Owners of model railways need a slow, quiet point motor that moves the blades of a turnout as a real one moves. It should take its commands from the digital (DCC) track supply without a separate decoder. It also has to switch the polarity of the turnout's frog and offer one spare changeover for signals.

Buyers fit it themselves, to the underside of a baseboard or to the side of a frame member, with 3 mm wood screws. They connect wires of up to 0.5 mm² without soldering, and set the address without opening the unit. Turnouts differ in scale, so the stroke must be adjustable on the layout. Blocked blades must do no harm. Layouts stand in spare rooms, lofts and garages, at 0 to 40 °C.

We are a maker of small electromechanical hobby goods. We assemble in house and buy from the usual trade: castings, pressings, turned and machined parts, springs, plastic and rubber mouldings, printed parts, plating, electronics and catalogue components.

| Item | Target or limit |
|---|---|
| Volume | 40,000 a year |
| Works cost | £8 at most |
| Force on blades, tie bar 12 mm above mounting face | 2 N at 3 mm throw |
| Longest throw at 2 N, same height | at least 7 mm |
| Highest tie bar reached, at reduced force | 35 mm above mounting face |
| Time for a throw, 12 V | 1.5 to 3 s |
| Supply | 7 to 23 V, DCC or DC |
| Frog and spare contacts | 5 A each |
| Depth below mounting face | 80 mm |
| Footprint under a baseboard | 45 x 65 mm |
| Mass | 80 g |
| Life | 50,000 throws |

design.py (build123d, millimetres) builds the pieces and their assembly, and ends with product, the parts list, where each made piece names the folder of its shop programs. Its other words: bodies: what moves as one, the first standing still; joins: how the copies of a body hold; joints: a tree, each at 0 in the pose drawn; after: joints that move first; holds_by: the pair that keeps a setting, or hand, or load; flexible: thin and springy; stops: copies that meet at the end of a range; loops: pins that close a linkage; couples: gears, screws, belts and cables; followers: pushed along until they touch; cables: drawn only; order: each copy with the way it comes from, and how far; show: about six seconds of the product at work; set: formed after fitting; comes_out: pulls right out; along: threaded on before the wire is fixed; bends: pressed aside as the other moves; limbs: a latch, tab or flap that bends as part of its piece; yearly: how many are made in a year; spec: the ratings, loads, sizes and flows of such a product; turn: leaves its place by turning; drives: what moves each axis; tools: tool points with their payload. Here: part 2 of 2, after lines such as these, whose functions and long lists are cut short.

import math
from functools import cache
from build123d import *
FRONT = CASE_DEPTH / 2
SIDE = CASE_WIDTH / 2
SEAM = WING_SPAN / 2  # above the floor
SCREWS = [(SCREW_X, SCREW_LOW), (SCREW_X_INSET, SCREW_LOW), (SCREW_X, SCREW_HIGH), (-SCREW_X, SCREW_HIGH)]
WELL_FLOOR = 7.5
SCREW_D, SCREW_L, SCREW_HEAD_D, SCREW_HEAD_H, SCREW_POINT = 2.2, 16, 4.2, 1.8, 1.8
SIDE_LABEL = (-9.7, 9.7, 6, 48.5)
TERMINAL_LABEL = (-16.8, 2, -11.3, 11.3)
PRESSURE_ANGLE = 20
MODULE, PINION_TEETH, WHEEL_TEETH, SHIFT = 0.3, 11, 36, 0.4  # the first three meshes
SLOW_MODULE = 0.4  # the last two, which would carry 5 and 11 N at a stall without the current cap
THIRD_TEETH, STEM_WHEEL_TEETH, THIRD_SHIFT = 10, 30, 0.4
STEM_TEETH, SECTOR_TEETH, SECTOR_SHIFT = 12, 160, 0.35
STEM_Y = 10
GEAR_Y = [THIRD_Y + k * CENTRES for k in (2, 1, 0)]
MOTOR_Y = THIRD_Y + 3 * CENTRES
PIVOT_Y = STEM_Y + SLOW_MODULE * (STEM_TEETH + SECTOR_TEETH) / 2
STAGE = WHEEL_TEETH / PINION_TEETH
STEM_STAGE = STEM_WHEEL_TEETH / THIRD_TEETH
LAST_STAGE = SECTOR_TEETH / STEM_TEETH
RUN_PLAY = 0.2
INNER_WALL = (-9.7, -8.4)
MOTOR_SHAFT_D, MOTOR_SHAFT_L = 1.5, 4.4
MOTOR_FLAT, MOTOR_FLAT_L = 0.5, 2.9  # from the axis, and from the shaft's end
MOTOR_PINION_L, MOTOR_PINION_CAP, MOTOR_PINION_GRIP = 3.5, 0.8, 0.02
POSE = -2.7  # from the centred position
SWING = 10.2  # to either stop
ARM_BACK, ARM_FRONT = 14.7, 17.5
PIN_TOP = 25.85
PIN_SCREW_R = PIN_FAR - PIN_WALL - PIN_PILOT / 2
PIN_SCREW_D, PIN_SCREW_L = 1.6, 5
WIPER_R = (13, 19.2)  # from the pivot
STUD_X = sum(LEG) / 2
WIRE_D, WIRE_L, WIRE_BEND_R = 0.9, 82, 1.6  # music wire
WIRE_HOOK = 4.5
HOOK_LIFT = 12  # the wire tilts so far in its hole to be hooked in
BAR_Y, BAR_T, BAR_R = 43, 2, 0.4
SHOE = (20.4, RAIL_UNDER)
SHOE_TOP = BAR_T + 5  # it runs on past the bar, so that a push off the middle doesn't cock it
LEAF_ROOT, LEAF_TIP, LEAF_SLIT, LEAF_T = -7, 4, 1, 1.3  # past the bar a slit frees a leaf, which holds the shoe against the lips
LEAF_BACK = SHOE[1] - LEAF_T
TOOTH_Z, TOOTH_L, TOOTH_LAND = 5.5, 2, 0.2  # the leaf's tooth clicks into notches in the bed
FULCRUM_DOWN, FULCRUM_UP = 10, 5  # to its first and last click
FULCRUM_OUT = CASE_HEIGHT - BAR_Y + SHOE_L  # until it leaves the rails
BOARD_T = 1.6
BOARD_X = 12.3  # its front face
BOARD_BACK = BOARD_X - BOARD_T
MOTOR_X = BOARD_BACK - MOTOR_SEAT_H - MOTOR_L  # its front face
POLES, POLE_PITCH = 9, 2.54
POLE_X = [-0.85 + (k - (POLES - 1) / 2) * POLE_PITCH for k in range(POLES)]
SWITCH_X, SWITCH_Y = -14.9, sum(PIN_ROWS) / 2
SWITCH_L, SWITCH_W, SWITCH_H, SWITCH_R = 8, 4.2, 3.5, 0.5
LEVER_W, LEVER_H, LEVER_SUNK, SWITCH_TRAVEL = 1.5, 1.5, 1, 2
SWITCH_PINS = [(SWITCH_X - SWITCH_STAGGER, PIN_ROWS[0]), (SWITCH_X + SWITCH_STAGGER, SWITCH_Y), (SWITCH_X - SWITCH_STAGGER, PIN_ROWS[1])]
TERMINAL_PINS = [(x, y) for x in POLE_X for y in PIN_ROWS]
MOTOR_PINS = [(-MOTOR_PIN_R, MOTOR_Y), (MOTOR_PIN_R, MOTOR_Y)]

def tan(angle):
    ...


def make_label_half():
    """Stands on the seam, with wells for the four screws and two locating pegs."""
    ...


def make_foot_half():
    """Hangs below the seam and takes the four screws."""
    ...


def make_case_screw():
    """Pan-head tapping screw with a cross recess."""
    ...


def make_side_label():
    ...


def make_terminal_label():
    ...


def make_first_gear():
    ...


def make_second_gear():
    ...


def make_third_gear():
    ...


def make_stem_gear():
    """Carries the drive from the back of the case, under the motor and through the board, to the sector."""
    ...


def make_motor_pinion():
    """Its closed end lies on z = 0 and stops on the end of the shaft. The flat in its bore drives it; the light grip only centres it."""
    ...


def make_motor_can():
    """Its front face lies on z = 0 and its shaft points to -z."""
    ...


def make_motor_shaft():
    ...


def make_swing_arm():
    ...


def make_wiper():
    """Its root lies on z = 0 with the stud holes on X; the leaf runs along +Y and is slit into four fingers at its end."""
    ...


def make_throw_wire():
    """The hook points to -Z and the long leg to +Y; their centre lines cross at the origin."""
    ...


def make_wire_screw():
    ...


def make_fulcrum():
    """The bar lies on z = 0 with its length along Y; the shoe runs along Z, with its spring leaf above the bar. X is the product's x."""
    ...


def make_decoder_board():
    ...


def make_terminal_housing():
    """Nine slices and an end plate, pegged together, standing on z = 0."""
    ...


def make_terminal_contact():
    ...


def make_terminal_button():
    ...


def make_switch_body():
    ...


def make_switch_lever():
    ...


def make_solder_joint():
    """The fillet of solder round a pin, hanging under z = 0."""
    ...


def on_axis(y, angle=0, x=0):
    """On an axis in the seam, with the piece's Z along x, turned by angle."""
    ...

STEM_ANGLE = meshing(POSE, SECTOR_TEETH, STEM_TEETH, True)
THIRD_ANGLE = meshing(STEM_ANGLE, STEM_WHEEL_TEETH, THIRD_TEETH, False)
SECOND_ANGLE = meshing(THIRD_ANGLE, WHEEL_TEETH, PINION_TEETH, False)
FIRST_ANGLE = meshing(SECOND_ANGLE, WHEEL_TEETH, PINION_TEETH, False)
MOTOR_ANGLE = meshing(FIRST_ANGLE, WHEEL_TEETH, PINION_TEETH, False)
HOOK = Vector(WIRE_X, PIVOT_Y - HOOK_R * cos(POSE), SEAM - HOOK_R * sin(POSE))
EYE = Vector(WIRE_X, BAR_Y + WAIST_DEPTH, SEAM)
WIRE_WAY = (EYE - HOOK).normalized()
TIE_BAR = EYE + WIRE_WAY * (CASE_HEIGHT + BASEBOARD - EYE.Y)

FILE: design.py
if __name__ == "__main__":
    seam = Location((0, 0, SEAM))
    arm = on_axis(PIVOT_Y, POSE)
    board = Plane((BOARD_X, 0, SEAM), x_dir=(0, 0, 1), z_dir=(-1, 0, 0)).location
    on_board = board * Pos(0, 0, BOARD_T)
    wire = Plane(HOOK, x_dir=WIRE_WAY.cross(Vector(1, 0, 0)), z_dir=(1, 0, 0)).location
    case_screw, wiper, solder = make_case_screw(), make_wiper(), make_solder_joint()
    button, contact = make_terminal_button(), make_terminal_contact()
    assembly = Compound(children=[
        seam * make_foot_half(),  # Foot half-1
        seam * make_label_half(),  # Label half-1
        *[Location((x, y, SEAM + WELL_FLOOR)) * case_screw for x, y in SCREWS],  # Case screw
        Location((0, sum(SIDE_LABEL[2:]) / 2, SEAM + SIDE)) * make_side_label(),  # Side label-1
        Location((sum(TERMINAL_LABEL[:2]) / 2, 0, SEAM), (90, 0, 0)) * make_terminal_label(),  # Terminal label-1
        board * make_decoder_board(),  # Decoder board-1
        on_board * make_terminal_housing(),  # Terminal housing-1
        *[on_board * Pos(x, 0) * button for x in POLE_X],  # Terminal button
        *[on_board * Pos(x, 0) * contact for x in POLE_X],  # Terminal contact
        on_board * Pos(SWITCH_X, SWITCH_Y) * make_switch_body(),  # Switch body-1
        on_board * Pos(SWITCH_X, SWITCH_Y + SWITCH_TRAVEL / 2) * make_switch_lever(),  # Switch lever-1
        *[board * Pos(x, y) * solder for x, y in TERMINAL_PINS + SWITCH_PINS + MOTOR_PINS],  # Solder joint
        on_axis(MOTOR_Y, 0, MOTOR_X) * make_motor_can(),  # Motor can-1
        on_axis(MOTOR_Y, MOTOR_ANGLE, MOTOR_X) * make_motor_shaft(),  # Motor shaft-1
        on_axis(MOTOR_Y, MOTOR_ANGLE, MOTOR_X - MOTOR_SHAFT_L - MOTOR_PINION_CAP) * make_motor_pinion(),  # Motor pinion-1
        on_axis(GEAR_Y[0], FIRST_ANGLE) * make_first_gear(),  # First gear-1
        on_axis(GEAR_Y[1], SECOND_ANGLE) * make_second_gear(),  # Second gear-1
        on_axis(GEAR_Y[2], THIRD_ANGLE) * make_third_gear(),  # Third gear-1
        on_axis(STEM_Y, STEM_ANGLE) * make_stem_gear(),  # Stem gear-1
        arm * make_swing_arm(),  # Swing arm-1
        *[arm * Plane((STUD_X, -r, ARM_BACK), x_dir=(0, -1, 0), z_dir=(0, 0, -1)).location * wiper for r in WIPER_R],  # Wiper
        Location((0, BAR_Y, SEAM), (-90, 0, 0)) * make_fulcrum(),  # Fulcrum-1
        wire * make_throw_wire(),  # Throw wire-1
        arm * Pos(0, -PIN_SCREW_R, PIN_TOP) * make_wire_screw(),  # Wire screw-1
    ])

BLUE = "#1f1a74 plastic"
MOTOR = "DC motor 310, 24.4 x 18.3, 12 V, 2400 rpm, 700 ohm, stall 0.4 mN m, with board pins and D-cut 1.5 shaft"
BLOCK = "push-button spring terminal block, 9 poles, pcb 2.54 mm, right angle, 150 V 6 A"
SWITCH = "slide switch SPDT, 8 x 4.2, 2 mm travel, staggered pins, 50 V 0.3 A"
X_AXIS = [1, 0, 0]
GEARS = [("stem", STEM_Y), ("third gear", GEAR_Y[2]), ("second gear", GEAR_Y[1]), ("first gear", GEAR_Y[0]), ("rotor", MOTOR_Y)]


def copies(name, first, last):
    return [f"{name}-{k}" for k in range(first, last + 1)]


def roll_in(copy, y, module, count, angle=12):
    """A gear on the axis at y comes down beside its mate, enters its teeth, and rolls on them into its sockets."""
    clear = 2.2 * module
    return {"put": [copy], "turn": {"at": [0, y - module * count / 2, SEAM], "axis": X_AXIS, "angle": angle},
            "path": [[0, clear, clear * tan(PRESSURE_ANGLE)], [0, 0, 30]]}


BLOCK_PARTS = ["Terminal housing-1", *copies("Terminal button", 1, POLES), *copies("Terminal contact", 1, POLES)]
SOLDERED = [f"Terminal contact-{k // 2 + 1}" for k in range(2 * POLES)] + ["Switch body-1"] * len(SWITCH_PINS) + ["Motor can-1"] * len(MOTOR_PINS)

product = {
    "name": "Slow-action point motor with DCC decoder",
    "yearly": 40000,
    "pieces": {
        "Foot half": {"folder": "foot_half", "material": "ABS", "finish": BLUE},
        "Label half": {"folder": "label_half", "material": "ABS", "finish": BLUE},
        "Fulcrum": {"folder": "fulcrum", "material": "ABS", "finish": BLUE},
        "Swing arm": {"folder": "swing_arm", "material": "acetal (POM)", "finish": "black plastic", "set": True},
        "Stem gear": {"folder": "stem_gear", "material": "acetal (POM)", "finish": "white plastic"},
        "First gear": {"folder": "first_gear", "material": "acetal (POM)", "finish": "white plastic"},
        "Second gear": {"folder": "second_gear", "material": "acetal (POM)", "finish": "white plastic"},
        "Third gear": {"folder": "third_gear", "material": "acetal (POM)", "finish": "white plastic"},
        "Motor pinion": {"folder": "motor_pinion", "material": "acetal (POM)", "finish": "white plastic"},
        "Wiper": {"folder": "wiper", "material": "phosphor bronze", "finish": "gold", "flexible": True},
        "Throw wire": {"folder": "throw_wire", "material": "spring steel", "finish": "steel", "flexible": True},
        "Decoder board": {"folder": "decoder_board", "material": "FR4", "finish": "#124a8c plastic"},
        "Side label": {"folder": "side_label", "material": "PET", "finish": "#2a2a88 plastic"},
        "Terminal label": {"folder": "terminal_label", "material": "PET", "finish": "#2a2a88 plastic"},
        "Case screw": {"bought": f"TAPPING {SCREW_D}x{SCREW_L}"},
        "Wire screw": {"bought": "washer-head cross-recess tapping screw 1.6 x 5, nickel plated", "material": "steel", "finish": "nickel", "grams": 0.2,
                       "threads": [{"male": True, "d": PIN_SCREW_D, "pitch": -0.5, "from": [0, 0, 0], "to": [0, 0, -PIN_SCREW_L]}]},
        "Motor can": {"bought": MOTOR, "material": "steel", "finish": "zinc steel", "grams": 23},
        "Motor shaft": {"bought": MOTOR, "material": "steel", "finish": "steel", "grams": 0.3},
        "Terminal housing": {"bought": BLOCK, "material": "PA6", "finish": "#5cb04e plastic", "grams": 3.4},
        "Terminal button": {"bought": BLOCK, "material": "PA6", "finish": "#ff5a1e plastic", "grams": 0.05},
        "Terminal contact": {"bought": BLOCK, "material": "brass", "finish": "tin", "grams": 0.1},
        "Switch body": {"bought": SWITCH, "material": "steel", "finish": "nickel", "grams": 0.25},
        "Switch lever": {"bought": SWITCH, "material": "acetal (POM)", "finish": "black plastic", "grams": 0.02},
        "Solder joint": {"bought": "solder SAC305", "material": "tin", "finish": "tin", "grams": 0.015},
    },
    "bodies": {
        "case": ["Foot half-1"],
        "arm": ["Swing arm-1", "Wiper-1", "Wiper-2", "Wire screw-1"],
        "stem": ["Stem gear-1"],
        "third gear": ["Third gear-1"],
        "second gear": ["Second gear-1"],
        "first gear": ["First gear-1"],
        "rotor": ["Motor shaft-1", "Motor pinion-1"],
        "wire": ["Throw wire-1"],
        "fulcrum": ["Fulcrum-1"],
        "switch lever": ["Switch lever-1"],
    },
    "joins": [
        ["Motor pinion-1", "Motor shaft-1", "press"],
        *[["Swing arm-1", copy, "stake"] for copy in copies("Wiper", 1, 2)],
        ["Side label-1", "Label half-1", "glue"],
        ["Terminal label-1", "Label half-1", "glue"],
        ["Terminal label-1", "Foot half-1", "glue"],
        *[[f"Solder joint-{k}", held, "solder"] for k, part in enumerate(SOLDERED, 1) for held in (part, "Decoder board-1")],
    ],
    "joints": [
        {"name": "throw", "type": "hinge", "on": "case", "moves": "arm", "at": [(ARM_BACK + ARM_FRONT) / 2, PIVOT_Y, SEAM], "axis": X_AXIS, "range": [-SWING - POSE, SWING - POSE],
         "after": {"fulcrum slide": 0}},
        *[{"name": name, "type": "hinge", "on": "case", "moves": name, "at": [INNER_WALL[0], y, SEAM], "axis": X_AXIS} for name, y in GEARS],
        {"name": "wire rock", "type": "hinge", "on": "arm", "moves": "wire", "at": HOOK - Vector(WIRE_HOOK / 2, 0, 0), "axis": X_AXIS},
        {"name": "fulcrum slide", "type": "slide", "on": "case", "moves": "fulcrum", "at": [sum(SHOE) / 2, BAR_Y, SEAM], "axis": [0, 1, 0],
         "range": [-FULCRUM_DOWN, FULCRUM_OUT], "after": {"throw": -POSE}, "comes_out": True, "holds_by": ["Fulcrum-1", "Foot half-1"]},
        {"name": "address switch", "type": "slide", "on": "case", "moves": "switch lever", "at": [BOARD_BACK - SWITCH_H, SWITCH_Y, SEAM + SWITCH_X], "axis": [0, 1, 0],
         "range": [-SWITCH_TRAVEL, 0], "holds_by": ["Switch lever-1", "Switch body-1"]},
    ],
    "stops": [
        {"joint": "throw", "at": -SWING - POSE, "between": ["Swing arm-1", "Label half-1"]},
        {"joint": "throw", "at": SWING - POSE, "between": ["Swing arm-1", "Foot half-1"]},
    ],
    "loops": [{"between": ["wire", "fulcrum"], "type": "slot", "at": EYE, "axis": X_AXIS, "along": WIRE_WAY}],
    "couples": [
        {"follows": "stem", "drive": "throw", "ratio": -LAST_STAGE, "between": ["Stem gear-1", "Swing arm-1"]},
        {"follows": "third gear", "drive": "stem", "ratio": -STEM_STAGE, "between": ["Third gear-1", "Stem gear-1"]},
        {"follows": "second gear", "drive": "third gear", "ratio": -STAGE, "between": ["Second gear-1", "Third gear-1"]},
        {"follows": "first gear", "drive": "second gear", "ratio": -STAGE, "between": ["First gear-1", "Second gear-1"]},
        {"follows": "rotor", "drive": "first gear", "ratio": -STAGE, "between": ["Motor pinion-1", "First gear-1"]},
    ],
    # The leaf is drawn as moulded, with its tooth in the notch by the grip; a notch bends it back by about 2 degrees, the bed between two by about 3.
    "limbs": [{"name": "fulcrum leaf", "of": "Fulcrum-1", "box": [[FRONT - 1, LEAF_ROOT + RUN_PLAY, BAR_T + LEAF_SLIT / 2], [SHOE[1] + 1, LEAF_TIP + LEAF_SLIT / 2, SHOE_TOP + 1]],
               "at": [LEAF_BACK + LEAF_T / 2, BAR_Y + TOOTH_Z, SEAM - LEAF_ROOT - RUN_PLAY], "axis": [0, -1, 0], "range": [0, 4.5]}],
    "followers": [{"joint": "fulcrum leaf", "between": ["fulcrum leaf", "Foot half-1"], "toward": -1}],
    "bends": [[copy, "Decoder board-1"] for copy in copies("Wiper", 1, 2)],
    # 1402:1 at 60% efficiency. On its 11.3 V rail the motor could stall at 0.38 mN m, which gives 0.32 N m, half of it at best power;
    # the cap of 10 mA out of 16 holds the peak to 0.2 N m. 2030 rpm gives 8.7 degrees a second.
    "drives": [{"joint": "throw", "by": ["Motor can-1", "Motor shaft-1"], "rated": 0.16, "peak": 0.2, "speed": 8.7}],
    # With its bending and all play counted, the wire holds blades of 3 mm throw with 1.8 N as set here, and with 2 N at three clicks further down.
    # Throws over 4 mm need the last click, which gives 2 N over 8 mm; between these two, stuck blades could overstress the wire.
    "tools": [{"on": "Throw wire-1", "at": TIE_BAR, "payload_kg": 0.2}],
    # Track rail: 7 to 23 V DCC or DC on terminals 1 and 2; 5 mA at rest, 14 mA at stall, and up to 5 A through either changeover.
    # Motor rail: resettable fuse F1, bridge of 1 A Schottky diodes D1 to D4 and low-drop limiter U4, 11.3 V at most; driver U3 (1.5 A) feeds the motor's two pins.
    # Resistor R1, 10 ohm in the driver's return, shows controller U1 the motor's current, which it caps at 10 mA during a throw.
    # After a throw the controller chops the motor's current down to 3 mA, which holds the arm on its stop against the wire.
    # Logic rail: regulator U2, 5 V, 2 mA, for controller U1, which reads the DCC signal, the push buttons and the address switch.
    # The DCC signal is clamped to this rail through 22 k; terminals 7 to 9 each have 1 k in series, and bear track voltage.
    # The controller is programmed through the test pads; its firmware is not part of this design
    # Wipers: one gives the frog (terminal 3) either input; the other joins terminal 6 to 4 or 5.
    # All of these run as tracks on the board, so there is no cable. There is no brake, encoder or stop button: cutting the supply stops the motor.
    "cables": [],
    "order": [
        {"put": ["Foot half-1"]},
        {"group": "board", "steps": [
            {"put": ["Decoder board-1"]},
            {"put": BLOCK_PARTS, "from": [-1, 0, 0], "travel": 10},
            {"put": ["Switch body-1", "Switch lever-1"], "from": [-1, 0, 0], "travel": 20},
            {"put": ["Motor can-1", "Motor shaft-1"], "from": [-1, 0, 0], "travel": 20},
            {"put": copies("Solder joint", 1, len(SOLDERED)), "from": [1, 0, 0], "travel": 5},
            {"put": ["Stem gear-1"], "from": [-1, 0, 0], "travel": 45},
        ]},
        {"group": "arm", "steps": [
            {"put": ["Swing arm-1"]},
            {"put": copies("Wiper", 1, 2), "from": [-1, 0, 0], "travel": 6},
        ]},
        # One hand lowers the board with the motor, the other the stem gear in the board's hole. Every other piece drops into its own sockets.
        {"put": ["@board"], "from": [0, 0, 1], "travel": 40},
        # The wipers go in root first, so the board's edge slides up their slope and bends them back.
        roll_in("@arm", PIVOT_Y, SLOW_MODULE, SECTOR_TEETH, angle=2.5),
        roll_in("Third gear-1", GEAR_Y[2], SLOW_MODULE, THIRD_TEETH),
        roll_in("Second gear-1", GEAR_Y[1], MODULE, PINION_TEETH),
        roll_in("First gear-1", GEAR_Y[0], MODULE, PINION_TEETH),
        # The pinion goes on last, along its teeth, and closes the train.
        {"put": ["Motor pinion-1"], "path": [[-MOTOR_FLAT_L, 0, 0], [0, 0, 20]]},
        # Teeth, sockets and wiper tracks are greased before the case is closed; the grease is not drawn
        {"put": ["Label half-1"], "from": [0, 0, 1], "travel": 25},
        {"put": copies("Case screw", 1, len(SCREWS)), "from": [0, 0, 1], "travel": 28},
        {"put": ["Side label-1"], "from": [0, 0, 1], "travel": 10},
        {"put": ["Terminal label-1"], "path": [[0, -0.3, 0], [-25, 0, 0]]},
        {"put": ["Fulcrum-1"], "from": [0, 1, 0], "travel": 22},
        {"put": ["Throw wire-1"], "turn": {"at": EYE, "axis": [0, 0, 1], "angle": HOOK_LIFT}, "from": (-WIRE_WAY).rotate(Axis.Z, HOOK_LIFT), "travel": WIRE_L},
        {"put": ["Wire screw-1"], "from": [1, 0, 0], "travel": 10},
    ],
    "show": [
        {"move": {"throw": SWING - POSE, "fulcrum slide": 0}, "seconds": 1.5, "steady": True},
        {"move": {"throw": -SWING - POSE, "fulcrum slide": 0}, "seconds": 2.4, "steady": True},
        {"move": {"throw": 0, "fulcrum slide": 0}, "seconds": 1, "steady": True},
        {"move": {"throw": 0, "fulcrum slide": -FULCRUM_DOWN}, "seconds": 0.8},
        {"move": {"throw": SWING - POSE, "fulcrum slide": -FULCRUM_DOWN}, "seconds": 1.5, "steady": True},
    ],
    "spec": {"grams": 60, "volts": 12, "watts": 0.17,
             "loads": [{"on": "Throw wire-1", "newtons": 2, "way": [0, 0, 1], "at": TIE_BAR}, {"joint": "throw", "newton_metres": 0.2}]},
}
